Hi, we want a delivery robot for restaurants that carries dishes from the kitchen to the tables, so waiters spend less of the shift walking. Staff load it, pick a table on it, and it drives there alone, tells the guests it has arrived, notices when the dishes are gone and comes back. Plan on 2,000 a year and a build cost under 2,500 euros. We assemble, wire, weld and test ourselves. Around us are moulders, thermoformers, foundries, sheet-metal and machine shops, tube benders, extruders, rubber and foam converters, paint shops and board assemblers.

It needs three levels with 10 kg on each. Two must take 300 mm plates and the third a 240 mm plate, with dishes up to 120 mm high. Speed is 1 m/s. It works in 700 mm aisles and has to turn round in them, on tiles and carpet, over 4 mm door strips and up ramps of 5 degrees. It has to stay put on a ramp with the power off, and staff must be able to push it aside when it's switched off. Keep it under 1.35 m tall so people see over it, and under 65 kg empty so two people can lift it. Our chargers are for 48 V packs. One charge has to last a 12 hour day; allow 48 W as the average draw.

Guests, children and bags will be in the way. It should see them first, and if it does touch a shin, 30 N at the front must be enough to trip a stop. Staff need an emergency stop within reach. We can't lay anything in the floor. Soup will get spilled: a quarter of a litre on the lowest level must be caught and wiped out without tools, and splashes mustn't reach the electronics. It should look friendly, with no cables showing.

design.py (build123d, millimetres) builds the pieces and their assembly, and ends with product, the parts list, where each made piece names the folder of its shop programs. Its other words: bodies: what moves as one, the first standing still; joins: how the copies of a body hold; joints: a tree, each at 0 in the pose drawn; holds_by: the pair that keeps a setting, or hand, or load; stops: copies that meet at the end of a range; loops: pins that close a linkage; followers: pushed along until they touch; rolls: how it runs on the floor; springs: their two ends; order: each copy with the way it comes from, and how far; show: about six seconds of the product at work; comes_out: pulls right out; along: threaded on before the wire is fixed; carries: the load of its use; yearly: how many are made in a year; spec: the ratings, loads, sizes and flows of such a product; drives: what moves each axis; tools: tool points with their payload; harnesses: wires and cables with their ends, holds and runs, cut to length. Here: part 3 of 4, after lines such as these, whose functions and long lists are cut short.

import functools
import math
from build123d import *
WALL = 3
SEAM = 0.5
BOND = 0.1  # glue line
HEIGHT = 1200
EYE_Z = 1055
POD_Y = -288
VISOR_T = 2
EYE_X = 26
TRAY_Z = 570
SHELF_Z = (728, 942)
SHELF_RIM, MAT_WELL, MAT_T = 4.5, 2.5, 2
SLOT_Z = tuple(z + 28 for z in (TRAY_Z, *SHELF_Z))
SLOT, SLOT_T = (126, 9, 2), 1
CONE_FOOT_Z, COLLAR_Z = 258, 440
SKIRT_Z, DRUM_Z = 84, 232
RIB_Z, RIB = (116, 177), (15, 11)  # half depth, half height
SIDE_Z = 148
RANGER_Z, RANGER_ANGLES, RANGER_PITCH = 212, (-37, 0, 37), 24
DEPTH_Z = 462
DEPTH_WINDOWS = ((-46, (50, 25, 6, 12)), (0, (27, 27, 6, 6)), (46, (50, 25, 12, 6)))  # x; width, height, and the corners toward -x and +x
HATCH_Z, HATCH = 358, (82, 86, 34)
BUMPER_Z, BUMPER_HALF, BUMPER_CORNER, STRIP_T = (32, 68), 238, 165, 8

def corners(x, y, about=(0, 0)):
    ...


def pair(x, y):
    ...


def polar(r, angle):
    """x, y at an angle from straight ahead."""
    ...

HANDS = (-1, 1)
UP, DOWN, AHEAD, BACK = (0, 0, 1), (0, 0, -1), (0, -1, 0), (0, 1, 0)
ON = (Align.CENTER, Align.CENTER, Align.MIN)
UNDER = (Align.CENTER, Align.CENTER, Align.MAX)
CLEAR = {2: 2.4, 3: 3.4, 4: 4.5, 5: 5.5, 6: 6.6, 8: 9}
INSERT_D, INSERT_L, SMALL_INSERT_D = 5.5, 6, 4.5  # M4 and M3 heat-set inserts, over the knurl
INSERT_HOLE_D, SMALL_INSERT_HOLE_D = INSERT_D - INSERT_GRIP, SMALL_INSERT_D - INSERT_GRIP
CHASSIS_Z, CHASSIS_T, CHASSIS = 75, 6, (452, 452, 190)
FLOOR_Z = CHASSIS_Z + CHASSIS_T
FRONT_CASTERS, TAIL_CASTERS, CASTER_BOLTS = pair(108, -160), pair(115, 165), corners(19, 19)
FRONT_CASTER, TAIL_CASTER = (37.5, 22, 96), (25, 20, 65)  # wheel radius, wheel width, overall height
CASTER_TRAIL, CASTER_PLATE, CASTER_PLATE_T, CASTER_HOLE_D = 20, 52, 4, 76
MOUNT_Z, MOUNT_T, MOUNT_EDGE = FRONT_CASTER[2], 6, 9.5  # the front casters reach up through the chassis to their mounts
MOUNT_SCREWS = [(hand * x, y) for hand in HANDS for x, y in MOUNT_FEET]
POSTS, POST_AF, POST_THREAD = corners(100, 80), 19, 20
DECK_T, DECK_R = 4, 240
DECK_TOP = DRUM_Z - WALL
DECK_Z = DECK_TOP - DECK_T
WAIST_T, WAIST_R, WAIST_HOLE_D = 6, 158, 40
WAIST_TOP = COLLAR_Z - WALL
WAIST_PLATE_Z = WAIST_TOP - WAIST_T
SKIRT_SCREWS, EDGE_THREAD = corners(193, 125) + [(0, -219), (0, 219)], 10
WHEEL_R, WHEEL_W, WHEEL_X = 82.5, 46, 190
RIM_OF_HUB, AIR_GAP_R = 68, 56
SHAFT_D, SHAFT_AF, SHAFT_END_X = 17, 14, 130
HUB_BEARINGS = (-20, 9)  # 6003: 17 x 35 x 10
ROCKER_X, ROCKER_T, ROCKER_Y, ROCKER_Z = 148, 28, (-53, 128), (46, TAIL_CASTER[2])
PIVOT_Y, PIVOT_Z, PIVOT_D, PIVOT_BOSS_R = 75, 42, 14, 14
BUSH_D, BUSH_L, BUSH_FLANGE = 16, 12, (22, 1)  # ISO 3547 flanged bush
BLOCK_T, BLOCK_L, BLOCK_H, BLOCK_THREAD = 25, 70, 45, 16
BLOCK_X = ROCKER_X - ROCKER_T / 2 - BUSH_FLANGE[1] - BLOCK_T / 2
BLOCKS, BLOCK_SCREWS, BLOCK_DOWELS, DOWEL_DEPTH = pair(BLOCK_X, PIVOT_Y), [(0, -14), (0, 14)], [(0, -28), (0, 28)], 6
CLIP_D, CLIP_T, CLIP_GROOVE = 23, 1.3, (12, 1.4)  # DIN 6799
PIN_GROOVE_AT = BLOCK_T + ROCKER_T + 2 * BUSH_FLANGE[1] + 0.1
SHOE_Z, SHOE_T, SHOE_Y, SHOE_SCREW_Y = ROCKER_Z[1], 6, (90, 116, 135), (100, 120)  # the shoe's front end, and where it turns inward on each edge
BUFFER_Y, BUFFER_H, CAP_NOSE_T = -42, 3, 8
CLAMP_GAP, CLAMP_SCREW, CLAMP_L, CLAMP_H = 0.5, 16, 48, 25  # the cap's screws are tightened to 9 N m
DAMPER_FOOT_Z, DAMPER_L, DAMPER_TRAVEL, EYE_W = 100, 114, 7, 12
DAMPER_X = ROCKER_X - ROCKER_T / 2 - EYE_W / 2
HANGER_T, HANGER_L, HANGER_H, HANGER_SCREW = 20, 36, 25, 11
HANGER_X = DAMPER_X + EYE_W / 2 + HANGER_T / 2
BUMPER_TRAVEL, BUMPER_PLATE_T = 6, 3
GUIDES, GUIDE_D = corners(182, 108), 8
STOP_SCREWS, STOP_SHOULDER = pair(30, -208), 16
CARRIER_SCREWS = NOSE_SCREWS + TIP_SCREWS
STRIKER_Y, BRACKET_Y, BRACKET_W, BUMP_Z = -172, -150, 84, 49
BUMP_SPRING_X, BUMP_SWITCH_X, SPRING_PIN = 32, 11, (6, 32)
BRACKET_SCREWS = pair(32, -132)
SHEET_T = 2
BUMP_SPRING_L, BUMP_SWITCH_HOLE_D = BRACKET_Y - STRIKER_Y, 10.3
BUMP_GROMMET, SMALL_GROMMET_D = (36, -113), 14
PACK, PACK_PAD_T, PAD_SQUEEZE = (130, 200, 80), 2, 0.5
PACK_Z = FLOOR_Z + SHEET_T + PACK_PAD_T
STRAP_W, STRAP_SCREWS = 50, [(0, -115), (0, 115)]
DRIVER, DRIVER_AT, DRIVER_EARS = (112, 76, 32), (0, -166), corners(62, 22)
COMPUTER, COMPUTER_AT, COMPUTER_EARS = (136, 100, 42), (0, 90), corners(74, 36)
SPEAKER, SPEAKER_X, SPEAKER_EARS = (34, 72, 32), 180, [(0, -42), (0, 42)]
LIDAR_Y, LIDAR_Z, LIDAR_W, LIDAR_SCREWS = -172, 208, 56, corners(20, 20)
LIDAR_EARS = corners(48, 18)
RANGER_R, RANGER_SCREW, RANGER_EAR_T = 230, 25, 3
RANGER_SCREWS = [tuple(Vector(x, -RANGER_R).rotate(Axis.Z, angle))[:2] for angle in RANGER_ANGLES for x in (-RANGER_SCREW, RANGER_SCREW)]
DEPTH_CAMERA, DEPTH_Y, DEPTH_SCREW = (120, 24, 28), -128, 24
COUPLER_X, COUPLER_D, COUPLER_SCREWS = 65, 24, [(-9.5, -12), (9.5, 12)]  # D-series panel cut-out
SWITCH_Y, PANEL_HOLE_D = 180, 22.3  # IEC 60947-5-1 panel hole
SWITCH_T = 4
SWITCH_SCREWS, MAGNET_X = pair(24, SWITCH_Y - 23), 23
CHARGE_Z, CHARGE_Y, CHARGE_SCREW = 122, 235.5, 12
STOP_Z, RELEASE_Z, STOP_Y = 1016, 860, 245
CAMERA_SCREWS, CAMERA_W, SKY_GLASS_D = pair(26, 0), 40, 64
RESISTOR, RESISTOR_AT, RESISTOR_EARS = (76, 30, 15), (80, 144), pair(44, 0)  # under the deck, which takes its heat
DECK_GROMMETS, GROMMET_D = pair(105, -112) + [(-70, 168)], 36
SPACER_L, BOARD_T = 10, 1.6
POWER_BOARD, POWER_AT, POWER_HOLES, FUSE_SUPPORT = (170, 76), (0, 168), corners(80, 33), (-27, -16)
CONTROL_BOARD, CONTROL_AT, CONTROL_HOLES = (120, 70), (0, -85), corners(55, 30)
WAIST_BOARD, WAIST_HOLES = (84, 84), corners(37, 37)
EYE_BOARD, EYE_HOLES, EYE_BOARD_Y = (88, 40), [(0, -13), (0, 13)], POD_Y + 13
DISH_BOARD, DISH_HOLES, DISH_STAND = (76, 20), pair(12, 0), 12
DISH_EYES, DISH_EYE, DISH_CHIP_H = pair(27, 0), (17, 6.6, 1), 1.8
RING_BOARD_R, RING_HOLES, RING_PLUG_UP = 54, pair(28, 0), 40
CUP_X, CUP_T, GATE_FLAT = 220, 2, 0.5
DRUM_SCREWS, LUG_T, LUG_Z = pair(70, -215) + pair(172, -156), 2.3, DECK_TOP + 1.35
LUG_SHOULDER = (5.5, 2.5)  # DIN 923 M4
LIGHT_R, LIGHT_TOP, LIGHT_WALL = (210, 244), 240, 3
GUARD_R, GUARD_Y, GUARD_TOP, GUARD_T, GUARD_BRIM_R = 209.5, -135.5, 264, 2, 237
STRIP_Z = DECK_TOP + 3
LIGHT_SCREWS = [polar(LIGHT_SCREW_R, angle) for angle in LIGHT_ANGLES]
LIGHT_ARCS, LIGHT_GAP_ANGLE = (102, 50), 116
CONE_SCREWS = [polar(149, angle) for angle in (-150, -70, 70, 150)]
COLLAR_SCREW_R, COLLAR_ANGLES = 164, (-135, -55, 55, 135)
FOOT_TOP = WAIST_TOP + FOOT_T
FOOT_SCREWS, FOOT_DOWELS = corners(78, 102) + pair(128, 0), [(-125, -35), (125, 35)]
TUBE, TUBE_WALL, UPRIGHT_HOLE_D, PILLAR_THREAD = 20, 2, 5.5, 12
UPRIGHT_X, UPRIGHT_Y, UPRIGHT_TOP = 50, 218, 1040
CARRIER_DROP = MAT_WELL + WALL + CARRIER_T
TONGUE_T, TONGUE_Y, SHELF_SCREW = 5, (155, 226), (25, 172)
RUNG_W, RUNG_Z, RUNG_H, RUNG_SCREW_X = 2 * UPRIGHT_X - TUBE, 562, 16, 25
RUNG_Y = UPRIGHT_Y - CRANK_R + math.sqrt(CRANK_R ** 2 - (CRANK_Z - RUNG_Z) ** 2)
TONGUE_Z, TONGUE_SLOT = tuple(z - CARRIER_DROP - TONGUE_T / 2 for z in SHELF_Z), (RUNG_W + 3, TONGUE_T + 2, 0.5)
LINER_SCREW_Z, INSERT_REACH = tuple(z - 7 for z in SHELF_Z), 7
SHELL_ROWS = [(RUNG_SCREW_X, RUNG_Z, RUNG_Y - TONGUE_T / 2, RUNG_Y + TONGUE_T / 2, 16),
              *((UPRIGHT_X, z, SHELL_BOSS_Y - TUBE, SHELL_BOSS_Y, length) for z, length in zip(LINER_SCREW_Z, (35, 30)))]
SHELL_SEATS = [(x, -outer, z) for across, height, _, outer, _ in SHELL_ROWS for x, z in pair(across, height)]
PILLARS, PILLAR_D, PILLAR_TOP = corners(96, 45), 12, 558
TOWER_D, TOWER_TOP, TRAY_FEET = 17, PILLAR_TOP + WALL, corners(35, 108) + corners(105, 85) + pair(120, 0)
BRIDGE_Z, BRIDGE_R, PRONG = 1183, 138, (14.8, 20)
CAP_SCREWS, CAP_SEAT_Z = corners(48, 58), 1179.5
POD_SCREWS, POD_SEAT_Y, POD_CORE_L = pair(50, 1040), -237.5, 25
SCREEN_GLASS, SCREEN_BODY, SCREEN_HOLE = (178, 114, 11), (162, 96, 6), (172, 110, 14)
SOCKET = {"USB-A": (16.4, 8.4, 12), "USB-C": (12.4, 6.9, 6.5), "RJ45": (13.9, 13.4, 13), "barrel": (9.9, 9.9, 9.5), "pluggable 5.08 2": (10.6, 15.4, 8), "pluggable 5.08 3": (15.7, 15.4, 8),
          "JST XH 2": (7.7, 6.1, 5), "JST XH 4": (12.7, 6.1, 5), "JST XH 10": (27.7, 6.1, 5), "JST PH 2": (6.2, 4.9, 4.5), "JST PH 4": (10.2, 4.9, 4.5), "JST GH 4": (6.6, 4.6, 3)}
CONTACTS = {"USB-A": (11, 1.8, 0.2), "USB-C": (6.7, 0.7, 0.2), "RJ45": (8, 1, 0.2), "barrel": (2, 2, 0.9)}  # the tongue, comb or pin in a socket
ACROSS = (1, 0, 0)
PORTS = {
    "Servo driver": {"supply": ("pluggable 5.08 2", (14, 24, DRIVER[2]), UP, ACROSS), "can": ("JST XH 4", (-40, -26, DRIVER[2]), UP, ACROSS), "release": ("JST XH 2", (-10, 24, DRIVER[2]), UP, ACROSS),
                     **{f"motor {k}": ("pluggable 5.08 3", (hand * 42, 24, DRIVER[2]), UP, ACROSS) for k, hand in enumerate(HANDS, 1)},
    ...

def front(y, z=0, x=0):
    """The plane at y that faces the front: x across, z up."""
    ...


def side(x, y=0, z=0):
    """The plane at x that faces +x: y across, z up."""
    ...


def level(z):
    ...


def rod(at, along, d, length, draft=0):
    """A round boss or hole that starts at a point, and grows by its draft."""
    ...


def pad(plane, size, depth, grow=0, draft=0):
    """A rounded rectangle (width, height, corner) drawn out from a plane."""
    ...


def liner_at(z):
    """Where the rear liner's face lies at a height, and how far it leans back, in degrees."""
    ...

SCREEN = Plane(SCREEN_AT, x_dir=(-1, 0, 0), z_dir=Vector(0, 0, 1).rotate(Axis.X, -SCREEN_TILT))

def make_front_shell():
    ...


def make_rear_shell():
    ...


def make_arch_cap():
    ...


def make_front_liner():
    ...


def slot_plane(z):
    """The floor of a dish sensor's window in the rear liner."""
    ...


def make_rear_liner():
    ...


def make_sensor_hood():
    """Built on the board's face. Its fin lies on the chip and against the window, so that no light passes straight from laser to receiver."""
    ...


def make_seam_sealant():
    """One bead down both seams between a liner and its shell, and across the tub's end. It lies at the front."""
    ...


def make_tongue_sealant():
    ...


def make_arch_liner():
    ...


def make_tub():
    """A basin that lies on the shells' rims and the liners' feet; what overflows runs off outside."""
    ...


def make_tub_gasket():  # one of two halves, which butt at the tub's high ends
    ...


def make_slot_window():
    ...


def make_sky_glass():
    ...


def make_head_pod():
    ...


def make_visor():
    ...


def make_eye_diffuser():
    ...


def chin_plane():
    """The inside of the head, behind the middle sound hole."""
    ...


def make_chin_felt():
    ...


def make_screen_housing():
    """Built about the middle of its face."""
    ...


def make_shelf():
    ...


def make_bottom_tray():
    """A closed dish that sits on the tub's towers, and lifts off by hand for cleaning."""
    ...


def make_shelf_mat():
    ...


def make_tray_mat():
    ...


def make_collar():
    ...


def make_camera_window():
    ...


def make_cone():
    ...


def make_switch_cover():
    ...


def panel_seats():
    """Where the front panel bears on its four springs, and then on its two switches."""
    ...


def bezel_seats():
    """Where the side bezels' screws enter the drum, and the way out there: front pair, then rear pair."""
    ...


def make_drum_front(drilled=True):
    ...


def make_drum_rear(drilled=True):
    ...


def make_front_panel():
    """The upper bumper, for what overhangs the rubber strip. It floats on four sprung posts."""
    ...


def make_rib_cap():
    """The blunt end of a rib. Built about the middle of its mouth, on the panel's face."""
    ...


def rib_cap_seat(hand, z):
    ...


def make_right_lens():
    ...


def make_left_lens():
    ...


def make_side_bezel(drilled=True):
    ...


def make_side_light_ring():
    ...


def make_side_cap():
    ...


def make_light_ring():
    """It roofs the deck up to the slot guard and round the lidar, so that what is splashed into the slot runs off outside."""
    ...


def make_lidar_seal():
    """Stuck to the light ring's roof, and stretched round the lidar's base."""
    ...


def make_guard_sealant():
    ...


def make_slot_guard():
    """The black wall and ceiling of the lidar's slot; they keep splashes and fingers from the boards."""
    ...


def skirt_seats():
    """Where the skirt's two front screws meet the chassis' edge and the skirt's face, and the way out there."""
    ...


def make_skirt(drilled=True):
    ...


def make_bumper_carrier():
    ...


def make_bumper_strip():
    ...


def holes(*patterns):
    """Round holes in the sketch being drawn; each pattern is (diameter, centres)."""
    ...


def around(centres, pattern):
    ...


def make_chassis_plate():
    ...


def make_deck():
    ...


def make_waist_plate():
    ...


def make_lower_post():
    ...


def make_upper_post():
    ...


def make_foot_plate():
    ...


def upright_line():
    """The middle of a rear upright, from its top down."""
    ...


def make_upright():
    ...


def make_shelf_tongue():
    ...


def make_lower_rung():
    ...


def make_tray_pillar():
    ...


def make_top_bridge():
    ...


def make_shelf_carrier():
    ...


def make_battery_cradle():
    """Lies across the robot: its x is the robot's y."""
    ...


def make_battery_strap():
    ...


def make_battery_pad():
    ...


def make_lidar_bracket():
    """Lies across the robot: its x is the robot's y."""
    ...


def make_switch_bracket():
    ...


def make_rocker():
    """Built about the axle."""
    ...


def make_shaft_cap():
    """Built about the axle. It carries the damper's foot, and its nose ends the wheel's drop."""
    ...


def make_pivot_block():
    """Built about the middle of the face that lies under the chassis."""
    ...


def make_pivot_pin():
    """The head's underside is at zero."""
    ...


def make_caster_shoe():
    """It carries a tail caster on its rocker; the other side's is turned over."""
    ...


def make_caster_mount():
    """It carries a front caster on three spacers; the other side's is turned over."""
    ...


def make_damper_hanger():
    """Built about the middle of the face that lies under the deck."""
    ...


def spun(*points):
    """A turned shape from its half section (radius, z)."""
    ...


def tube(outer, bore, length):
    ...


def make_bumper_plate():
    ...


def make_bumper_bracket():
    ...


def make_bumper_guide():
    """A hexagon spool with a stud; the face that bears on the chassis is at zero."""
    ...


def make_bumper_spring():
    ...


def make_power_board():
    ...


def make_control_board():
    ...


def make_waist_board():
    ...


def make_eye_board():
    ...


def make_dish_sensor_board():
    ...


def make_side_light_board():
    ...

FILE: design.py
def sockets(unit):
    pockets = []
    for kind, at, out, row in PORTS[unit].values():
        mouth, (width, height, depth) = Plane(at, x_dir=row, z_dir=out), SOCKET[kind]
        pocket = pad(mouth, (width, height, 0.2), -depth)
        pockets.append(pocket - pad(mouth.offset(-0.5), CONTACTS[kind], -depth) if kind in CONTACTS else pocket)
    return pockets


def make_hub_stator():
    """Hollow shaft, hub and wound core; +z points out of the robot."""
    end, seat = SHAFT_END_X - WHEEL_X, ROCKER_X + ROCKER_T / 2 - WHEEL_X
    with BuildPart() as stator:
        add(spun((5, end), (SHAFT_D / 2 - 1, end), (SHAFT_D / 2, end + 1), (SHAFT_D / 2, -10), (11, -10), (11, -2), (38, -2), (38, 2), (11, 2), (11, 9), (SHAFT_D / 2, 9), (SHAFT_D / 2, 19), (0, 19), (0, -4), (5, -4)))
        with BuildSketch():
            Circle(41)
            with PolarLocations(47.5, 27):
                Rectangle(2 * (AIR_GAP_R - 48), 8)
            Circle(36, mode=Mode.SUBTRACT)
        extrude(amount=13, both=True)
        with Locations([(0, hand * (SHAFT_AF / 2 + 2), seat) for hand in HANDS]):
            Box(SHAFT_D, 4, seat - end, align=UNDER, mode=Mode.SUBTRACT)
    return stator.part


def make_hub_rotor():
    w = WHEEL_W / 2
    return spun((0, w), (RIM_OF_HUB, w), (RIM_OF_HUB, -w), (60, -w), (60, 4 - w), (AIR_GAP_R + 0.5, 4 - w), (AIR_GAP_R + 0.5, w - 4), (22, w - 4), (22, 9), (17.5, 9), (17.5, 19), (14, 19), (14, 20), (0, 20))


def make_hub_cover():
    w = WHEEL_W / 2
    return spun((SHAFT_D / 2 + 0.1, -w), (60, -w), (60, 4 - w), (22, 4 - w), (22, -10), (17.5, -10), (17.5, -20), (14, -20), (14, -21), (SHAFT_D / 2 + 0.1, -21))


def make_hub_encoder():
    return tube(62, 22, 6)


def make_hub_brake():
    """Coil, springs and armature, on the stator's web."""
    return tube(71, 46, 12)


def make_hub_brake_disc():
    return tube(71, 44, 4.7)


def make_tyre():
    with BuildPart() as tyre:
        Cylinder(WHEEL_R, WHEEL_W)
        fillet(tyre.edges().filter_by(GeomType.CIRCLE), 10)
        Hole(RIM_OF_HUB)
    return tyre.part


def make_bearing_inner():
    return tube(22.8, SHAFT_D, 10)


def make_bearing_outer():
    return tube(35, 22.9, 10)


def make_pivot_bush():
    """The flange's underside is at zero."""
    bore, (flange, thick) = PIVOT_D / 2 + 0.02, BUSH_FLANGE
    return spun((bore, thick - BUSH_L), (BUSH_D / 2, thick - BUSH_L), (BUSH_D / 2, 0), (flange / 2, 0), (flange / 2, thick), (bore, thick))


def damper_eye(z):
    with Locations(side(0, 0, z)):
        Cylinder(7, EYE_W - 0.3)
        Cylinder(4.02, 20, mode=Mode.SUBTRACT)


def make_damper_body():
    """Built, like its rod, about the lower eye."""
    with BuildPart() as body:
        add(spun((3.03, 42), (8, 42), (8, 97), (4.5, 99), (4.5, DAMPER_L - 4.5), (0, DAMPER_L - 4.5), (0, 84), (6, 84), (6, 46), (3.03, 46)))
        damper_eye(DAMPER_L)
    return body.part


def make_damper_rod():
    with BuildPart() as body:
        add(spun((0, 4.5), (5, 4.5), (5, 19), (3, 19), (3, 62), (5.96, 62), (5.96, 68), (0, 68)))
        damper_eye(0)
    return body.part


def make_caster_plate():
    with BuildPart() as plate:
        with BuildSketch():
            RectangleRounded(CASTER_PLATE, CASTER_PLATE, 6)
            holes((CLEAR[6], CASTER_BOLTS))
        extrude(amount=-CASTER_PLATE_T)
        add(spun((0, 0), (19, 0), (19, -7), (5, -7), (5, -12.1), (8, -12.1), (8, -14), (0, -14)))
    return plate.part


def caster_fork(radius, width, height):
    axle = (CASTER_TRAIL, radius - height)
    with BuildPart() as fork:
        with BuildSketch(Plane.YZ):
            Polygon((-15, -11.5), (axle[0] - 6, axle[1] - 5), (axle[0] + 8, axle[1]), (20, -11.5), align=None)
            with Locations(axle):
                Circle(8)
        extrude(amount=width / 2 + 2.2, both=True)
        Box(width + 0.4, 80, 200, mode=Mode.SUBTRACT)
        add(spun((5.05, -7.05), (20, -7.05), (20, -12), (5.05, -12)))
        add(rod((-width / 2 - 2.5, *axle), ACROSS, 8, width + 5))
    return fork.part


def caster_wheel(radius, width, _):
    with BuildPart() as wheel:
        Cylinder(radius, width)
        fillet(wheel.edges().filter_by(GeomType.CIRCLE), 5)
        Hole(4.04)
    return wheel.part


def make_caster_fork():
    return caster_fork(*FRONT_CASTER)


def make_caster_wheel():
    return caster_wheel(*FRONT_CASTER)


def make_tail_caster_fork():
    return caster_fork(*TAIL_CASTER)


def make_tail_caster_wheel():
    return caster_wheel(*TAIL_CASTER)


def make_battery_pack():
    with BuildPart() as pack:
        Box(*PACK, align=ON)
        fillet(pack.edges(), 4)
    return pack.part


def cased(unit, size, ears, fins):
    """A finned case on a flanged base, with its sockets."""
    with BuildPart() as case:
        with BuildSketch():
            RectangleRounded(2 * ears[-1][0] + 12, size[1], 3)
            holes((CLEAR[4], ears))
        extrude(amount=2)
        Box(*size, align=ON)
        with Locations([(x, y, size[2]) for x, y in fins]):
            Box(3, size[1], 10, mode=Mode.SUBTRACT)
        add(sockets(unit), mode=Mode.SUBTRACT)
    return case.part


def make_servo_driver():
    return cased("Servo driver", DRIVER, DRIVER_EARS, [(x, -30) for x in range(-20, 21, 5)])


def make_braking_resistor():
    with BuildPart() as case:
        with BuildSketch():
            RectangleRounded(2 * RESISTOR_EARS[1][0] + 12, RESISTOR[1], 3)
            holes((CLEAR[4], RESISTOR_EARS))
        extrude(amount=2)
        Box(*RESISTOR, align=ON)
        with Locations([(0, y, RESISTOR[2]) for y in range(-8, 9, 4)]):
            Box(RESISTOR[0], 2, 3, mode=Mode.SUBTRACT)
    return case.part


AERIAL_AT = (56, 36, COMPUTER[2])


def make_navigation_computer():
    with BuildPart() as computer:
        add(cased("Navigation computer", COMPUTER, COMPUTER_EARS, [(x, 0) for x in range(-60, 46, 7)]))
        add(rod(AERIAL_AT, DOWN, 6, 8), mode=Mode.SUBTRACT)
    return computer.part


def make_aerial():
    return spun((0, -6), (3, -6), (3, 0), (5, 0), (5, 25), (3.5, 85), (0, 86))


def make_lidar():
    with BuildPart() as lidar:
        add(pad(level(0), (LIDAR_W, LIDAR_W, 6), 34))
        add(spun((0, 34), (26, 34), (24, 50), (21, 52), (0, 52)))
        add([rod((x, y, 0), UP, 3, 7) for x, y in LIDAR_SCREWS] + sockets("Lidar"), mode=Mode.SUBTRACT)
    return lidar.part


def make_ranger():
    with BuildPart() as ranger:
        add(pad(level(0), (42, 16, 2), -22))
        add([rod((x, 0, z), AHEAD, 14, 14) for x, z in pair(RANGER_PITCH / 2, RANGER_Z - DECK_Z)])
        add(pad(level(0), (2 * RANGER_SCREW + 9, 12, 4), -RANGER_EAR_T))
        add([rod((x, y, 0), DOWN, CLEAR[3], RANGER_EAR_T) for x, y in pair(RANGER_SCREW, 0)] + sockets("Ranger"), mode=Mode.SUBTRACT)
    return ranger.part


def make_depth_camera():
    width, deep, high = DEPTH_CAMERA
    with BuildPart() as camera:
        add(pad(front(deep / 2, DEPTH_Z - WAIST_TOP), (width, high, 10), deep))
        Box(2 * DEPTH_SCREW + 14, deep, DEPTH_Z - WAIST_TOP, align=ON)
        add([rod((x * 0.9, -deep / 2, DEPTH_Z - WAIST_TOP), BACK, 12, 1.5) for x, _ in DEPTH_WINDOWS], mode=Mode.SUBTRACT)
        add([rod((x, y, 0), UP, 4, 9) for x, y in pair(DEPTH_SCREW, 0)] + sockets("Depth camera"), mode=Mode.SUBTRACT)
    return camera.part


def make_ceiling_camera():
    with BuildPart() as camera:
        add(pad(level(-9), (CAMERA_W, CAMERA_W, 4), 18))
        with BuildSketch():
            SlotOverall(2 * CAMERA_SCREWS[1][0] + 10, 10)
            holes((CLEAR[2], CAMERA_SCREWS))
        extrude(amount=3.5)
        Cylinder(7, 12.5, align=ON)
        with PolarLocations(14, 8):  # infrared lamps
            Cylinder(2.5, 11.5, align=ON)
        add(sockets("Ceiling camera"), mode=Mode.SUBTRACT)
    return camera.part


def coupler(unit):
    with BuildPart() as body:
        with BuildSketch():
            RectangleRounded(26, 31, 3.5)
            holes((CLEAR[3], COUPLER_SCREWS))
        extrude(amount=2)
        Cylinder(COUPLER_D / 2 - 0.3, 30, align=UNDER)
        add(sockets(unit), mode=Mode.SUBTRACT)
    return body.part


def make_usb_coupler():
    return coupler("USB coupler")


def make_lan_coupler():
    return coupler("LAN coupler")


def make_touch_screen():
    with BuildPart() as screen:
        add([pad(level(0), SCREEN_GLASS, -1.1), pad(level(-1), SCREEN_BODY, -11), pad(level(-11), (80, 30, 2), -8)])
        add(sockets("Touch screen"), mode=Mode.SUBTRACT)
    return screen.part


def make_speaker():
    with BuildPart() as speaker:
        with BuildSketch():
            SlotOverall(2 * SPEAKER_EARS[1][1] + 10, 10, rotation=90)
            holes((CLEAR[3], SPEAKER_EARS))
        extrude(amount=3)
        add(pad(level(0), (*SPEAKER[:2], 3), SPEAKER[2]))
        add(pad(side(SPEAKER[0] / 2, 0, SPEAKER[2] / 2), (56, 24, 11), -3, draft=45), mode=Mode.SUBTRACT)
    return speaker.part


def make_main_switch():
    return spun((0, -36), (10, -36), (10, -14), (11, -14), (11, 0), (12.5, 0), (12.5, 2), (9, 2), (9, 4), (0, 4))


def make_stop_button():
    return spun((0, -24), (10, -24), (10, -11), (11, -11), (11, 0), (14.5, 0), (14.5, 5), (9, 6), (9, 11), (16, 11), (16, 17), (13, 20), (0, 21))


def make_release_button():
    return spun((0, -24), (10, -24), (10, -11), (11, -11), (11, 0), (12.5, 0), (12.5, 2), (9, 2), (9, 3.5), (0, 3.5))


def make_charge_socket():
    with BuildPart() as socket:
        with BuildSketch():
            SlotOverall(2 * CHARGE_SCREW + 9, 15)
            holes((3, pair(CHARGE_SCREW, 0)))
        extrude(amount=-3)
        add(spun((0, -14), (6, -14), (6, 5.5), (4, 5.5), (4, -6), (1, -6), (1, 3), (0, 3)))
    return socket.part


def make_bump_switch():
    """+z points at the bumper, from the back of its bracket."""
    with BuildPart() as switch:
        Box(14, 18, 20, align=UNDER)
        Cylinder(5, 10, align=ON)
        add(rod((0, 0, -BUMPER_TRAVEL - 4), UP, 5.1, 30) + rod((0, 0, -BUMPER_TRAVEL - 4), UP, 7.1, BUMPER_TRAVEL + 2), mode=Mode.SUBTRACT)
    return switch.part


def make_switch_plunger():
    tip = BUMP_SPRING_L + SHEET_T
    return spun((0, -4), (3.5, -4), (3.5, -2), (2.5, -2), (2.5, tip - 1), (1.5, tip), (0, tip))


def led_strip(half_angle):
    with BuildPart() as strip:
        with BuildSketch(Plane.XZ.rotated((0, 0, -90 - half_angle))):
            with Locations((LIGHT_R[0] + LIGHT_WALL + 1, STRIP_Z - DECK_TOP)):
                Rectangle(2, 5)
        revolve(axis=Axis.Z, revolution_arc=2 * half_angle)
    return strip.part


def make_front_led_strip():
    return led_strip(LIGHT_ARCS[0])


def make_rear_led_strip():
    return led_strip(LIGHT_ARCS[1])


def grommet(d, t):
    r, lip = d / 2, 0.55 * d
    return spun((r - 2.5, -2), (lip, -2), (lip, 0), (r, 0), (r, t), (lip, t), (lip, t + 2), (r - 2.5, t + 2))


def make_deck_grommet():
    return grommet(GROMMET_D, DECK_T)


def make_chassis_grommet():
    return grommet(SMALL_GROMMET_D, CHASSIS_T)


def make_waist_grommet():
    return grommet(WAIST_HOLE_D, WAIST_T)


# ======== Standard parts

SCREW_HEADS = {"ISO4762": {3: (5.5, 3), 4: (7, 4), 5: (8.5, 5), 6: (10, 6), 8: (13, 8)}, "ISO7380": {3: (5.7, 1.65), 4: (7.6, 2.2), 5: (9.5, 2.75), 6: (10.5, 3.3)},
               "ISO7045": {2: (4, 1.6), 3: (5.6, 2.4)}, "ISO10642": {3: (6.72, 1.86), 4: (8.96, 2.48)}, "TAPPING": {2.9: (5.5, 2.4)}}  # across, high


def make_screw(name):
    kind, size = name.split()
    d, length = map(float, size.lstrip("M").split("x"))
    r, (across, high) = d / 2, SCREW_HEADS[kind][d]
    tip = [(0, -length), (0.3, -length), (r, 0.8 * d - length)] if kind == "TAPPING" else [(0, -length), (r - 0.45, -length), (r, 0.45 - length)]
    if kind == "ISO10642":
        head = [(r, -high), (across / 2, 0), (0, 0)]
    elif kind == "ISO4762":
        head = [(r, 0), (across / 2, 0), (across / 2, 0.9 * high), (0.45 * across, high), (0, high)]
    else:
        head = [(r, 0), (across / 2, 0), (across / 2, (0.2 if kind == "ISO7380" else 0.5) * high), (0.38 * across, 0.75 * high), (0.22 * across, high), (0, high)]
    with BuildPart() as screw:
        add(spun(*tip, *head))
        with BuildSketch(level(head[-1][1])):
            if kind in ("ISO7045", "TAPPING"):
                Rectangle(0.75 * d, 0.6)
                Rectangle(0.6, 0.75 * d)
            else:
                RegularPolygon((0.43 if kind == "ISO4762" else 0.35) * d, 6)
        extrude(amount=-0.55 * high, mode=Mode.SUBTRACT)
    return screw.part

def shoulder_screw(length):
    """ISO 7379, 8 mm with an M6 thread; the shoulder's end is at zero."""
    with BuildPart() as screw:
        add(spun((0, -11), (2.5, -11), (3, -10.5), (3, 0), (3.99, 0), (3.99, length), (6.5, length), (6.5, length + 5.5), (0, length + 5.5)))
        with BuildSketch(level(length + 2.5)):
            RegularPolygon(2, 6, major_radius=False)
        extrude(amount=3, mode=Mode.SUBTRACT)
    return screw.part


def make_shoulder_screw():
    return shoulder_screw(EYE_W)


def make_stop_screw():
    return shoulder_screw(STOP_SHOULDER)


def make_lug_screw():
    """DIN 923; the shoulder's end is at zero."""
    r, high = LUG_SHOULDER[0] / 2, LUG_SHOULDER[1]
    with BuildPart() as screw:
        add(spun((0, -6), (1.6, -6), (2, -5.6), (2, 0), (r, 0), (r, high), (4.25, high), (4.25, high + 2), (3.8, high + 2.4), (0, high + 2.4)))
        with Locations((0, 0, high + 2.4)):
            Box(10, 1.2, 2.4, mode=Mode.SUBTRACT)
    return screw.part


def make_thumb_screw():
    """DIN 464 M5 x 10."""
    return spun((0, -10), (2, -10), (2.5, -9.5), (2.5, 0), (5, 0), (5, 7.5), (10, 7.5), (10, 11.5), (0, 11.5))


def make_flange_screw():
    with BuildPart() as screw:
        add(make_screw("TAPPING 2.9x9.5"))
        Cylinder(5, 0.8, align=ON)
    return screw.part


def make_spring_pin():
    with BuildPart() as pin:
        Cylinder(SPRING_PIN[0] / 2, SPRING_PIN[1], align=ON)
        chamfer(pin.edges().filter_by(GeomType.CIRCLE), 0.3)
    return pin.part


def nut(d, flats, high):
    with BuildPart() as body:
        with BuildSketch():
            RegularPolygon(flats / 2, 6, major_radius=False)
            Circle(d / 2, mode=Mode.SUBTRACT)
        extrude(amount=high)
    return body.part


def make_panel_nut():
    return nut(22, 26, 4)


def make_switch_nut():
    return nut(10, 16, 5)


def make_board_spacer():
    with BuildPart() as spacer:
        add(nut(3, 5.5, SPACER_L))
        add(rod((0, 0, -5), UP, 3, 8))
    return spacer.part


def make_board_support():
    """It takes the push of a new fuse."""
    return spun((0, 0), (8, 0), (8, 1.5), (3, 1.5), (2.5, SPACER_L), (0, SPACER_L))


def make_insert():  # drawn at the root of its knurl, whose teeth sink into the plastic
    return spun((2, 0), (INSERT_HOLE_D / 2, 0), (INSERT_HOLE_D / 2, -INSERT_L), (2, -INSERT_L))


def make_small_insert():  # likewise without its knurl
    return spun((1.5, 0), (SMALL_INSERT_HOLE_D / 2, 0), (SMALL_INSERT_HOLE_D / 2, -WALL), (1.5, -WALL))


def make_post_stud():
    return spun((0, 0), (4, 0), (4, -34.4), (3.4, -35), (0, -35))


def make_dowel():
    """ISO 8752 spring pin, as it sits in its hole."""
    with BuildPart() as pin:
        add(spun((1.8, 0), (2.6, 0), (3, 1.2), (3, 10.8), (2.6, 12), (1.8, 12)))
        Box(0.4, 4, 12, align=(Align.CENTER, Align.MIN, Align.MIN), mode=Mode.SUBTRACT)
    return pin.part


def make_pivot_clip():
    with BuildPart() as clip:
        add(tube(CLIP_D, CLIP_GROOVE[0], CLIP_T))
        Box(CLIP_D, 10.2, CLIP_T, align=(Align.MIN, Align.CENTER, Align.MIN), mode=Mode.SUBTRACT)
    return clip.part


def make_mount_spacer():
    return tube(12, 6.4, MOUNT_Z - FLOOR_Z)


def make_buffer():
    return spun((0, 0), (8, 0), (6.7, -BUFFER_H), (0, -BUFFER_H))


def make_magnet():
    return spun((0, 0), (3, 0), (3, 3), (0, 3))


# ======== Where things go. The first copy of a pair is at -x, or at the front.

TURN = Rot(0, 0, 180)


def facing(at, way):
    return Plane(at, z_dir=way).location


def on(z, centres, way=UP):
    return [((x, y, z), way) for x, y in centres]


def turned_over(z, t):
    """A flat piece at -x, face down, and as it is drawn at +x."""
    return [Pos(0, 0, z + t) * Rot(0, 180, 0), Pos(0, 0, z)]


BOTH_SIDES = (TURN, Location())
PINS = [Plane((hand * (BLOCK_X - BLOCK_T / 2), PIVOT_Y, PIVOT_Z), UP, (hand, 0, 0)).location for hand in HANDS]
HUBS = [turn * side(WHEEL_X, 0, WHEEL_R).location for turn in BOTH_SIDES]
DAMPERS = [Pos(x, y, DAMPER_FOOT_Z) for x, y in pair(DAMPER_X, 0)]
BUMP_SPRINGS = [Vector(x, STRIKER_Y, z) for x, z in pair(BUMP_SPRING_X, BUMP_Z)] + panel_seats()[:4]  # their moving ends: the bumper's, then the front panel's
PLUNGER_TIPS = [Vector(x, STRIKER_Y, z) for x, z in pair(BUMP_SWITCH_X, BUMP_Z)] + panel_seats()[4:]
BUMP_SWITCHES = [front(y + BUMP_SPRING_L + SHEET_T, z, x).location for x, y, z in PLUNGER_TIPS]
DISH_BACK_Y = [liner_at(z)[0] + DISH_STAND + BOARD_T for z in SLOT_Z]
BOARD_SEATS = {"power": on(FLOOR_Z, around([POWER_AT], POWER_HOLES)), "control": on(DECK_TOP, around([CONTROL_AT], CONTROL_HOLES)), "waist": on(WAIST_TOP, WAIST_HOLES)}
UNITS = {"Servo driver-1": Pos(*DRIVER_AT, FLOOR_Z), "Navigation computer-1": Pos(*COMPUTER_AT, DECK_TOP), "Lidar-1": Pos(0, LIDAR_Y, LIDAR_Z), "Depth camera-1": Pos(0, DEPTH_Y, WAIST_TOP),
         "Ceiling camera-1": Pos(0, 0, BRIDGE_Z + SHEET_T), "USB coupler-1": Pos(COUPLER_X, 0, WAIST_TOP), "LAN coupler-1": Pos(-COUPLER_X, 0, WAIST_TOP), "Touch screen-1": SCREEN.location,
         **{f"Ranger-{k}": Rot(0, 0, angle) * Pos(0, -RANGER_R, DECK_Z) for k, angle in enumerate(RANGER_ANGLES, 1)}}

# Screws that go into metal are bought with a locking patch
SCREWS = {**{f"{kind} screw {size}": f"{standard} {size}" for kind, standard, sizes in (
    ("Pan", "ISO7045", "M2x6 M3x6 M3x8"), ("Button", "ISO7380", "M3x6 M4x6 M4x8 M4x10 M4x12 M4x16 M4x30 M4x35 M5x12 M6x10 M6x12 M6x30"),
    ("Cap", "ISO4762", "M6x25 M6x40 M8x20"), ("Countersunk", "ISO10642", "M3x6 M3x12 M4x10")) for size in sizes.split()},
    "Tapping screw": "TAPPING 2.9x9.5", "Long tapping screw": "TAPPING 2.9x13"}

# What each set of screws holds: the screw, and for each copy the seat of its head and the way that it comes from
FIXINGS = {
    "casters": ("Button screw M6x10", on(MOUNT_Z - CASTER_PLATE_T, around(FRONT_CASTERS, CASTER_BOLTS), DOWN)),
    "tail casters": ("Button screw M6x10", on(SHOE_Z - CASTER_PLATE_T, around(TAIL_CASTERS, CASTER_BOLTS), DOWN)),
    "caster mounts": ("Button screw M6x30", on(MOUNT_Z + MOUNT_T, MOUNT_SCREWS)),
    "pivot blocks": ("Cap screw M8x20", on(FLOOR_Z, around(BLOCKS, BLOCK_SCREWS))),
    **{f"shoe {k}": ("Cap screw M6x25", on(ROCKER_Z[0], [(hand * ROCKER_X, y) for y in SHOE_SCREW_Y], DOWN)) for k, hand in enumerate(HANDS, 1)},
    "bumper bracket": ("Button screw M4x6", on(CHASSIS_Z - SHEET_T, BRACKET_SCREWS, DOWN)),
    "bumper carrier": ("Button screw M3x6", on(BUMPER_Z[1], CARRIER_SCREWS)),
    "skirt front": ("Countersunk screw M3x12", [(face, out) for _, face, out in skirt_seats()]),
    "skirt": ("Button screw M4x8", on(SKIRT_Z, SKIRT_SCREWS)),
    "resistor": ("Button screw M4x6", on(DECK_Z - 2, around([RESISTOR_AT], RESISTOR_EARS), DOWN)),
    "driver": ("Button screw M4x8", on(FLOOR_Z + 2, around([DRIVER_AT], DRIVER_EARS))),
    **{f"{name} board": ("Pan screw M3x6", [((x, y, z + SPACER_L + BOARD_T), way) for (x, y, z), way in seats]) for name, seats in BOARD_SEATS.items()},
    **{f"shaft cap {k}": ("Cap screw M6x40", on(WHEEL_R + CLAMP_GAP / 2 + CLAMP_H, [(hand * ROCKER_X, -CLAMP_SCREW), (hand * ROCKER_X, CLAMP_SCREW)])) for k, hand in enumerate(HANDS, 1)},
    "posts": ("Cap screw M8x20", on(CHASSIS_Z, POSTS, DOWN)),
    "hangers": ("Button screw M5x12", on(DECK_TOP, corners(HANGER_X, HANGER_SCREW))),
    "rangers": ("Pan screw M3x6", on(DECK_Z - RANGER_EAR_T, RANGER_SCREWS, DOWN)),
    "lidar": ("Pan screw M3x6", on(LIDAR_Z - SHEET_T, around([(0, LIDAR_Y)], LIDAR_SCREWS), DOWN)),
    "lidar bracket": ("Button screw M4x6", on(DECK_Z - SHEET_T, around([(0, LIDAR_Y)], LIDAR_EARS), DOWN)),
    "computer": ("Button screw M4x6", on(DECK_TOP + 2, around([COMPUTER_AT], COMPUTER_EARS))),
    "speakers": ("Pan screw M3x6", on(DECK_TOP + 3, around(pair(SPEAKER_X, 0), SPEAKER_EARS))),
    "switch bracket": ("Button screw M4x8", on(DECK_TOP + SWITCH_T, SWITCH_SCREWS)),
    "depth camera": ("Button screw M4x12", on(WAIST_PLATE_Z, pair(DEPTH_SCREW, DEPTH_Y), DOWN)),
    "couplers": ("Pan screw M3x8", on(WAIST_TOP + 2, around(pair(COUPLER_X, 0), COUPLER_SCREWS))),
    "waist plate": ("Cap screw M8x20", on(WAIST_TOP, POSTS)),
    "charge socket": ("Pan screw M3x8", [((x, CHARGE_Y + 4, z), BACK) for x, z in pair(CHARGE_SCREW, CHARGE_Z)]),
    **{f"side cap {k}": ("Long tapping screw", [((hand * CUP_X, y, SIDE_Z), (-hand, 0, 0)) for y, _ in RING_HOLES]) for k, hand in enumerate(HANDS, 1)},
    "side bezels": ("Countersunk screw M3x6", [(seat + out * (CUP_T + BOND), out) for seat, out in bezel_seats()]),
    "light ring": ("Button screw M4x10", on(DECK_TOP + LIGHT_WALL + GUARD_T, LIGHT_SCREWS)),
    "collar": ("Tapping screw", on(WAIST_TOP, [polar(COLLAR_SCREW_R, angle) for angle in COLLAR_ANGLES], DOWN)),
    "cone": ("Button screw M4x8", on(COLLAR_Z, CONE_SCREWS)),
    "foot plate": ("Button screw M6x12", on(FOOT_TOP, FOOT_SCREWS)),
    "dish sensors": ("Tapping screw", [((x, y, z), BACK) for y, z in zip(DISH_BACK_Y, SLOT_Z) for x, _ in DISH_HOLES]),
    "ceiling camera": ("Pan screw M2x6", on(BRIDGE_Z + SHEET_T + 3.5, CAMERA_SCREWS)),
    "arch": ("Button screw M4x12", on(CAP_SEAT_Z, CAP_SCREWS, DOWN)),
    "eye board": ("Tapping screw", [((x, EYE_BOARD_Y + BOARD_T, EYE_Z + z), BACK) for x, z in EYE_HOLES]),
    "head": ("Long tapping screw", [((x, POD_SEAT_Y + 4, z), BACK) for x, z in POD_SCREWS]),
    **{f"shells {k}": (f"Button screw M4x{length}", [((x, y, z), BACK if y < 0 else AHEAD) for x, y in corners(across, outer + INSERT_REACH - length)]) for k, (across, z, _, outer, length) in enumerate(SHELL_ROWS, 1)},
    "tub": ("Button screw M4x12", on(TOWER_TOP, PILLARS)),
    **{f"shelf {k}": ("Countersunk screw M4x10", on(z - MAT_WELL, corners(*SHELF_SCREW))) for k, z in enumerate(SHELF_Z, 1)},
}


def screws(piece):
    screw = make_screw(SCREWS[piece])
    return [facing(*seat) * screw for name, seats in FIXINGS.values() if name == piece for seat in seats]


def at_each(places, piece):
    return [place * piece for place in places]


if __name__ == "__main__":
    assembly = Compound(children=[
        Pos(0, 0, CHASSIS_Z) * make_chassis_plate(),  # Chassis plate-1
        *at_each([Pos(x, y, FLOOR_Z) for x, y in MOUNT_SCREWS], make_mount_spacer()),  # Mount spacer
        *at_each(turned_over(MOUNT_Z, MOUNT_T), make_caster_mount()),  # Caster mount
        *at_each([Pos(x, y, MOUNT_Z) for x, y in FRONT_CASTERS], make_caster_plate()),  # Caster plate
        *at_each([Pos(x, y, MOUNT_Z) for x, y in FRONT_CASTERS], make_caster_fork()),  # Caster fork
        *at_each([side(x, y + CASTER_TRAIL, FRONT_CASTER[0]).location for x, y in FRONT_CASTERS], make_caster_wheel()),  # Caster wheel
        *at_each([Pos(x, y, CHASSIS_Z) * turn for (x, y), turn in zip(BLOCKS, BOTH_SIDES)], make_pivot_block()),  # Pivot block
        *at_each(PINS, make_pivot_pin()),  # Pivot pin
        *at_each([pin * Pos(0, 0, PIN_GROOVE_AT) for pin in PINS], make_pivot_clip()),  # Pivot clip
        *at_each([Pos(x, y, WHEEL_R) for x, y in pair(ROCKER_X, 0)], make_rocker()),  # Rocker
        *at_each([facing((hand * ROCKER_X + way * ROCKER_T / 2, PIVOT_Y, PIVOT_Z), (way, 0, 0)) for hand in HANDS for way in HANDS], make_pivot_bush()),  # Pivot bush
        *at_each(turned_over(SHOE_Z, SHOE_T), make_caster_shoe()),  # Caster shoe
        *at_each([Pos(x, y, SHOE_Z) for x, y in TAIL_CASTERS], make_caster_plate()),  # Tail caster plate
        *at_each([Pos(x, y, SHOE_Z) for x, y in TAIL_CASTERS], make_tail_caster_fork()),  # Tail caster fork
        *at_each([side(x, y + CASTER_TRAIL, TAIL_CASTER[0]).location for x, y in TAIL_CASTERS], make_tail_caster_wheel()),  # Tail caster wheel
        *at_each([facing(*seat) for seat in on(FLOOR_Z, pair(ROCKER_X, BUFFER_Y), DOWN) + on(CHASSIS_Z, pair(ROCKER_X, BUFFER_Y))], make_buffer()),  # Buffer
        *at_each([Pos(x, y, WHEEL_R) for x, y in pair(ROCKER_X, 0)], make_shaft_cap()),  # Shaft cap
        *at_each(HUBS, make_hub_stator()),  # Hub stator
        *at_each(HUBS, make_hub_rotor()),  # Hub rotor
        *at_each(HUBS, make_hub_cover()),  # Hub cover
        *at_each(HUBS, make_tyre()),  # Tyre
        *at_each([hub * Pos(0, 0, -8) for hub in HUBS], make_hub_encoder()),  # Hub encoder
        *at_each([hub * Pos(0, 0, 2) for hub in HUBS], make_hub_brake()),  # Hub brake
        *at_each([hub * Pos(0, 0, 14.3) for hub in HUBS], make_hub_brake_disc()),  # Hub brake disc
        *at_each([hub * Pos(0, 0, z) for hub in HUBS for z in HUB_BEARINGS], make_bearing_inner()),  # Hub bearing inner ring
        *at_each([hub * Pos(0, 0, z) for hub in HUBS for z in HUB_BEARINGS], make_bearing_outer()),  # Hub bearing outer ring
        *at_each(DAMPERS, make_damper_body()),  # Damper body
        *at_each(DAMPERS, make_damper_rod()),  # Damper rod
        *at_each([facing((hand * (ROCKER_X - ROCKER_T / 2), 0, DAMPER_FOOT_Z + up), (-hand, 0, 0)) for hand in HANDS for up in (0, DAMPER_L)], make_shoulder_screw()),  # Shoulder screw
        *at_each([Pos(x, y, DECK_Z) for x, y in pair(HANGER_X, 0)], make_damper_hanger()),  # Damper hanger
        Location() * make_bumper_plate(),  # Bumper plate-1
        Location() * make_bumper_carrier(),  # Bumper carrier-1
        Location() * make_bumper_strip(),  # Bumper strip-1
        Location() * make_bumper_bracket(),  # Bumper bracket-1
        *at_each([Pos(x, y, CHASSIS_Z) for x, y in GUIDES], make_bumper_guide()),  # Bumper guide
        *at_each([facing((x, y, CHASSIS_Z), DOWN) for x, y in STOP_SCREWS], make_stop_screw()),  # Stop screw
        *at_each([facing(end, BACK) for end in BUMP_SPRINGS], make_bumper_spring()),  # Bumper spring
        *at_each([facing(end - (0, BUMPER_PLATE_T, 0), BACK) for end in BUMP_SPRINGS[:2]], make_spring_pin()),  # Spring pin
        *at_each(BUMP_SWITCHES, make_bump_switch()),  # Bump switch
        *at_each(BUMP_SWITCHES, make_switch_plunger()),  # Switch plunger
        *at_each([place * Pos(0, 0, SHEET_T) for place in BUMP_SWITCHES], make_switch_nut()),  # Switch nut
        Pos(0, 0, FLOOR_Z) * Rot(0, 0, 90) * make_battery_cradle(),  # Battery cradle-1
        *at_each([Pos(0, 0, PACK_Z - PACK_PAD_T), Pos(0, 0, PACK_Z + PACK[2])], make_battery_pad()),  # Battery pad
        Pos(0, 0, PACK_Z) * make_battery_pack(),  # Battery pack-1
        Pos(0, 0, FLOOR_Z + SHEET_T) * make_battery_strap(),  # Battery strap-1
        *at_each([Pos(x, y, FLOOR_Z + 2 * SHEET_T) for x, y in STRAP_SCREWS], make_thumb_screw()),  # Thumb screw
        Pos(*RESISTOR_AT, DECK_Z) * Rot(180, 0, 0) * make_braking_resistor(),  # Braking resistor-1
        UNITS["Servo driver-1"] * make_servo_driver(),  # Servo driver-1
        *at_each([facing(*seat) for seats in BOARD_SEATS.values() for seat in seats], make_board_spacer()),  # Board spacer
        Pos(*POWER_AT, FLOOR_Z) * Pos(*FUSE_SUPPORT) * make_board_support(),  # Board support-1
        Pos(*POWER_AT, FLOOR_Z + SPACER_L) * make_power_board(),  # Power board-1
        *at_each([Pos(x, y, FLOOR_Z) for x, y in POSTS], make_lower_post()),  # Lower post
        Pos(0, 0, DECK_Z) * make_deck(),  # Deck-1
        *at_each([Pos(x, y, DECK_TOP + 16) for x, y in POSTS], make_post_stud()),  # Post stud
        *at_each([Pos(x, y, DECK_TOP) for x, y in POSTS], make_upper_post()),  # Upper post
        *at_each([Pos(x, y, DECK_Z) for x, y in DECK_GROMMETS], make_deck_grommet()),  # Deck grommet
        Pos(*BUMP_GROMMET, CHASSIS_Z) * make_chassis_grommet(),  # Chassis grommet-1
        Pos(*CONTROL_AT, DECK_TOP + SPACER_L) * make_control_board(),  # Control board-1
        UNITS["Navigation computer-1"] * make_navigation_computer(),  # Navigation computer-1
        UNITS["Navigation computer-1"] * Pos(*AERIAL_AT) * make_aerial(),  # Aerial-1
        Pos(0, LIDAR_Y, LIDAR_Z) * Rot(0, 0, 90) * make_lidar_bracket(),  # Lidar bracket-1
        UNITS["Lidar-1"] * make_lidar(),  # Lidar-1
        *at_each([UNITS[f"Ranger-{k}"] for k in (1, 2, 3)], make_ranger()),  # Ranger
        *at_each([turn * Pos(SPEAKER_X, 0, DECK_TOP) for turn in BOTH_SIDES], make_speaker()),  # Speaker
        Location() * make_switch_bracket(),  # Switch bracket-1
        facing((0, SWITCH_Y, HATCH_Z), BACK) * make_main_switch(),  # Main switch-1
        facing((0, STOP_Y, STOP_Z), BACK) * make_stop_button(),  # Stop button-1
        facing((0, STOP_Y, RELEASE_Z), BACK) * make_release_button(),  # Release button-1
        *at_each([facing((0, SWITCH_Y - SWITCH_T, HATCH_Z), AHEAD), *(facing((0, STOP_Y - 4, z), AHEAD) for z in (STOP_Z, RELEASE_Z))], make_panel_nut()),  # Panel nut
        Pos(0, 0, WAIST_PLATE_Z) * make_waist_plate(),  # Waist plate-1
        Pos(0, 0, WAIST_PLATE_Z) * make_waist_grommet(),  # Waist grommet-1
        Pos(0, 0, WAIST_TOP + SPACER_L) * make_waist_board(),  # Waist board-1
        UNITS["USB coupler-1"] * make_usb_coupler(),  # USB coupler-1
        UNITS["LAN coupler-1"] * make_lan_coupler(),  # LAN coupler-1
        UNITS["Depth camera-1"] * make_depth_camera(),  # Depth camera-1
        *at_each([Pos(x, y, WAIST_PLATE_Z) for x, y in FOOT_DOWELS] + [Pos(x, y, CHASSIS_Z - DOWEL_DEPTH) for x, y in around(BLOCKS, BLOCK_DOWELS)], make_dowel()),  # Dowel
        Location() * make_skirt(),  # Skirt-1
        *at_each([Pos(x, way * y, DECK_TOP) for way in HANDS for x, y in DRUM_SCREWS], make_lug_screw()),  # Lug screw
        *at_each([facing(*seat) for seat in bezel_seats()], make_small_insert()),  # Small insert
        Location() * make_drum_front(),  # Drum front-1
        Location() * make_drum_rear(),  # Drum rear-1
        Location() * make_front_panel(),  # Front panel-1
        *at_each([rib_cap_seat(hand, z) for hand in HANDS for z in RIB_Z], make_rib_cap()),  # Rib cap
        *at_each([facing(end + (0, BUMP_SPRING_L + SHEET_T, 0), BACK) for end in BUMP_SPRINGS[2:]], make_flange_screw()),  # Flange screw
        *at_each([Location(), TURN], make_right_lens()),  # Right lens
        *at_each([Location(), TURN], make_left_lens()),  # Left lens
        Plane((0, CHARGE_Y, CHARGE_Z), ACROSS, BACK).location * make_charge_socket(),  # Charge socket-1
        *at_each(BOTH_SIDES, make_side_bezel()),  # Side bezel
        *at_each([turn * side(CUP_X + CUP_T, 0, SIDE_Z).location for turn in BOTH_SIDES], make_side_light_board()),  # Side light board
        *at_each(BOTH_SIDES, make_side_light_ring()),  # Side light ring
        *at_each(BOTH_SIDES, make_side_cap()),  # Side cap
        Location() * make_light_ring(),  # Light ring-1
        Location() * make_slot_guard(),  # Slot guard-1
        Location() * make_guard_sealant(),  # Guard sealant-1
        Pos(0, LIDAR_Y, LIGHT_TOP) * make_lidar_seal(),  # Lidar seal-1
        Pos(0, 0, DECK_TOP) * make_front_led_strip(),  # Front LED strip-1
        TURN * Pos(0, 0, DECK_TOP) * make_rear_led_strip(),  # Rear LED strip-1
        Location() * make_cone(),  # Cone-1
        Location() * make_collar(),  # Collar-1
        Location() * make_camera_window(),  # Camera window-1
        Location() * make_switch_cover(),  # Switch cover-1
        *at_each([facing((x, SWITCH_Y, z), BACK) for x, z in pair(MAGNET_X, HATCH_Z)], make_magnet()),  # Magnet
        Pos(0, 0, WAIST_TOP) * make_foot_plate(),  # Foot plate-1
        *at_each([turn * Pos(x, y) for turn in BOTH_SIDES for x, y in pair(UPRIGHT_X, 0)], make_upright()),  # Upright
        *at_each([turn * Pos(0, 0, z - CARRIER_DROP - TONGUE_T) for turn in BOTH_SIDES for z in SHELF_Z], make_shelf_tongue()),  # Shelf tongue
        *at_each([front(hand * RUNG_Y + TONGUE_T / 2, RUNG_Z).location for hand in HANDS], make_lower_rung()),  # Lower rung
        *at_each([Pos(x, y, WAIST_TOP) for x, y in PILLARS], make_tray_pillar()),  # Tray pillar
        Location() * make_top_bridge(),  # Top bridge-1
        Location() * make_front_liner(),  # Front liner-1
        Location() * make_rear_liner(),  # Rear liner-1
        *at_each([slot_plane(z).location for z in SLOT_Z], make_slot_window()),  # Slot window
        *at_each([front(y, z).location for y, z in zip(DISH_BACK_Y, SLOT_Z)], make_dish_sensor_board()),  # Dish sensor board
        *at_each([front(y - BOARD_T, z, x).location for y, z in zip(DISH_BACK_Y, SLOT_Z) for x, _ in DISH_EYES], make_sensor_hood()),  # Sensor hood
        Location() * make_arch_liner(),  # Arch liner-1
        UNITS["Ceiling camera-1"] * make_ceiling_camera(),  # Ceiling camera-1
        *at_each([turn * facing(seat, BACK) for turn in BOTH_SIDES[::-1] for seat in SHELL_SEATS] + [facing((x, y, BRIDGE_Z + SHEET_T), DOWN) for x, y in CAP_SCREWS], make_insert()),  # Insert
        Location() * make_arch_cap(),  # Arch cap-1
        Pos(0, 0, HEIGHT - SLOT_T - BOND) * make_sky_glass(),  # Sky glass-1
        SCREEN.location * make_screen_housing(),  # Screen housing-1
        SCREEN.location * make_touch_screen(),  # Touch screen-1
        Location() * make_front_shell(),  # Front shell-1
        Location() * make_rear_shell(),  # Rear shell-1
        *at_each(BOTH_SIDES[::-1], make_seam_sealant()),  # Seam sealant
        *at_each([turn * front(liner_at(z)[0] + SEAM, z).location for turn in BOTH_SIDES for z in TONGUE_Z], make_tongue_sealant()),  # Tongue sealant
        Location() * make_head_pod(),  # Head pod-1
        front(POD_Y + VISOR_T - BOND, EYE_Z).location * make_visor(),  # Visor-1
        *at_each([front(POD_Y + VISOR_T - BOND, z, x).location for x, z in pair(EYE_X, EYE_Z)], make_eye_diffuser()),  # Eye diffuser
        front(EYE_BOARD_Y + BOARD_T, EYE_Z).location * make_eye_board(),  # Eye board-1
        chin_plane().location * make_chin_felt(),  # Chin felt-1
        Location() * make_tub(),  # Tub-1
        *at_each(BOTH_SIDES, make_tub_gasket()),  # Tub gasket
        Pos(0, 0, TRAY_Z) * make_bottom_tray(),  # Bottom tray-1
        Pos(0, 0, TRAY_Z - MAT_WELL) * make_tray_mat(),  # Tray mat-1
        *at_each([Pos(0, 0, z - CARRIER_DROP) for z in SHELF_Z], make_shelf_carrier()),  # Shelf carrier
        *at_each([Pos(0, 0, z) for z in SHELF_Z], make_shelf()),  # Shelf
        *at_each([Pos(0, 0, z - MAT_WELL) for z in SHELF_Z], make_shelf_mat()),  # Shelf mat
        *screws("Pan screw M3x6"),  # Pan screw M3x6
        *screws("Pan screw M3x8"),  # Pan screw M3x8
        *screws("Button screw M3x6"),  # Button screw M3x6
        *screws("Button screw M4x6"),  # Button screw M4x6
        *screws("Button screw M4x8"),  # Button screw M4x8
        *screws("Button screw M4x12"),  # Button screw M4x12
        *screws("Button screw M4x16"),  # Button screw M4x16
        *screws("Button screw M4x30"),  # Button screw M4x30
        *screws("Button screw M4x35"),  # Button screw M4x35
        *screws("Button screw M4x10"),  # Button screw M4x10
        *screws("Button screw M6x30"),  # Button screw M6x30
        *screws("Countersunk screw M3x12"),  # Countersunk screw M3x12
        *screws("Button screw M6x10"),  # Button screw M6x10
        *screws("Cap screw M6x25"),  # Cap screw M6x25
        *screws("Cap screw M6x40"),  # Cap screw M6x40
        *screws("Cap screw M8x20"),  # Cap screw M8x20
        *screws("Countersunk screw M4x10"),  # Countersunk screw M4x10
        *screws("Countersunk screw M3x6"),  # Countersunk screw M3x6
        *screws("Pan screw M2x6"),  # Pan screw M2x6
        *screws("Button screw M5x12"),  # Button screw M5x12
        *screws("Button screw M6x12"),  # Button screw M6x12
        *screws("Tapping screw"),  # Tapping screw
        *screws("Long tapping screw"),  # Long tapping screw
    ])


# ======== Wiring
# Rails
#   48 V, 10 A fuse: battery > Battery lead > power board > Main switch lead; charged at 54.6 V 3 A through the Charge lead. While a charger is plugged in, the relays stay open
#   DRIVE 48 V 7 A, 11 A for seconds: precharge relay K2, then DC relay K1 > Drive supply > servo driver. The controller reads DRIVE, and won't start on a welded contact
#     Over 57.8 V: 3 A time-lag fuse > Resistor lead > braking resistor, 400 W, against the 335 W and 125 J that the loaded robot gives back from the motors' rated speed. Its thermostat feeds both relays' coils
#   24 V 2 x 0.25 A: servo driver > motor leads > the hubs' brakes. Springs apply them when it fails: 2 x 4 N m hold 97 N, against 73 N loaded on 5 degrees, and lift no caster
#   RELEASE 48 V, 1 A fuse, ahead of main switch and relays: Release lead > waist board > Rear loom > release button and back > Drive supply > the driver's release input. The brakes are off while it is held
#     Under 42 V the power board opens both relays and stops its 12 V step-down, and so saves the rest of the charge for this
#   12 V 3 A: 2 A fuse > step-down on the power board > 2 A fuse > Computer supply; > 2 A fuse > Logic supply > control board > lights, and Trunk > waist board > screen and eyes
#   5 V 1 A: step-down on the control board > rangers; 3.3 V 0.4 A: control board > controller, gyro and dish sensors; USB 5 V: computer > lidar and cameras
# Stop button, two contacts: HALT is the driver's quick-stop input, on which it slows the wheels under power and sets the brakes; STOP drops both relays 1.1 s later, without software
# Hub motors with their encoders, Hall sensors and brakes: channels 1 and 2 of the servo driver, by the two motor leads. There is no fan
# Servo driver: CAN and HALT from the control board, in the Right loom. Rangers, side lights and the switches of bumper and front panel: control board, by the Right and Left looms
# Stop button, dish sensors and screen supply: waist board, by the Rear loom. Screen: Ethernet from the computer

COLOURS = {"GND": "black", "+12V": "yellow", "SCREEN": "yellow", "+5V": "red", "+3V3": "orange", "CANH": "blue", "CANL": "green", "STOP": "brown", "HALT": "violet", "RING": "blue", "SIDE": "green", "EYES": "blue",
           "RELEASE_FEED": "red", "RELEASE": "grey"}
PHASES = {"U": "yellow", "V": "green", "W": "blue"}
ENCODER_PINS = ("+5V_ENC", "GND_ENC", "ENC_A", "ENC_B", "HALL_U", "HALL_V", "HALL_W", "HEAT")
BRAKE_PINS = {"BRAKE_P": "orange", "BRAKE_N": "grey"}
COLUMN_TIES = (560, 460, 345, 294, 170, 80, 45)  # along an upright, from its top


def plug(board, ref, **more):
    return {"board": board, "ref": ref, **more}

def port(copy, name, **more):
    kind, at, out, row = PORTS[copy.rsplit("-", 1)[0]][name]
    mouth = Plane(UNITS[copy] * Plane(at, row, out).location)
    return {"on": copy, "by": kind, "at": tuple(mouth.origin), "out": tuple(mouth.z_dir), "row": tuple(mouth.x_dir), **more}


def wire_ends(copy, by, at, out, row, pitch):
    return {"on": copy, "by": by, "at": at, "out": out, "row": row, "pitch": pitch}


def deck_tie(at, height):
    """A tie through a pair of slots in the deck; a negative height hangs under it."""
    return {"tie": "Deck-1", "at": (*at, height + (DECK_TOP if height > 0 else DECK_Z)), "along": BACK}


def column_ties(k, across, count=7):
    """Ties up the outer side of an upright, for a bundle of this width."""
    line, end, hand = upright_line(), -1 if k < 3 else 1, 1 if k in (1, 4) else -1
    parts = [length / line.length for length in COLUMN_TIES[:count]]
    return {f"t{n}": {"tie": f"Upright-{k}", "at": (hand * (UPRIGHT_X + (TUBE + across) / 2), end * (line @ t).Y, (line @ t).Z), "along": (0, -end * (line % t).Y, -(line % t).Z)} for n, t in enumerate(parts, 1)}


def fan_out(end, branches, size, amps):
    """The wires from one plug to the ends of its branches."""
    pins = [(name, k, net) for name, nets in branches.items() for k, net in enumerate(nets, 1)]
    return [[f"{net}>SEEN" if net.startswith("SEEN") else net, f"{end}.{n}", f"{name}.{k}", f"{size} {COLOURS.get(net, 'white')}", amps if net in COLOURS else 0.02] for n, (name, k, net) in enumerate(pins, 1)]


def two_wires(nets, colours, size, amps):
    return [[net, f"a.{k}", f"b.{k}", f"{size} {colour}", amps] for k, (net, colour) in enumerate(zip(nets, colours), 1)]
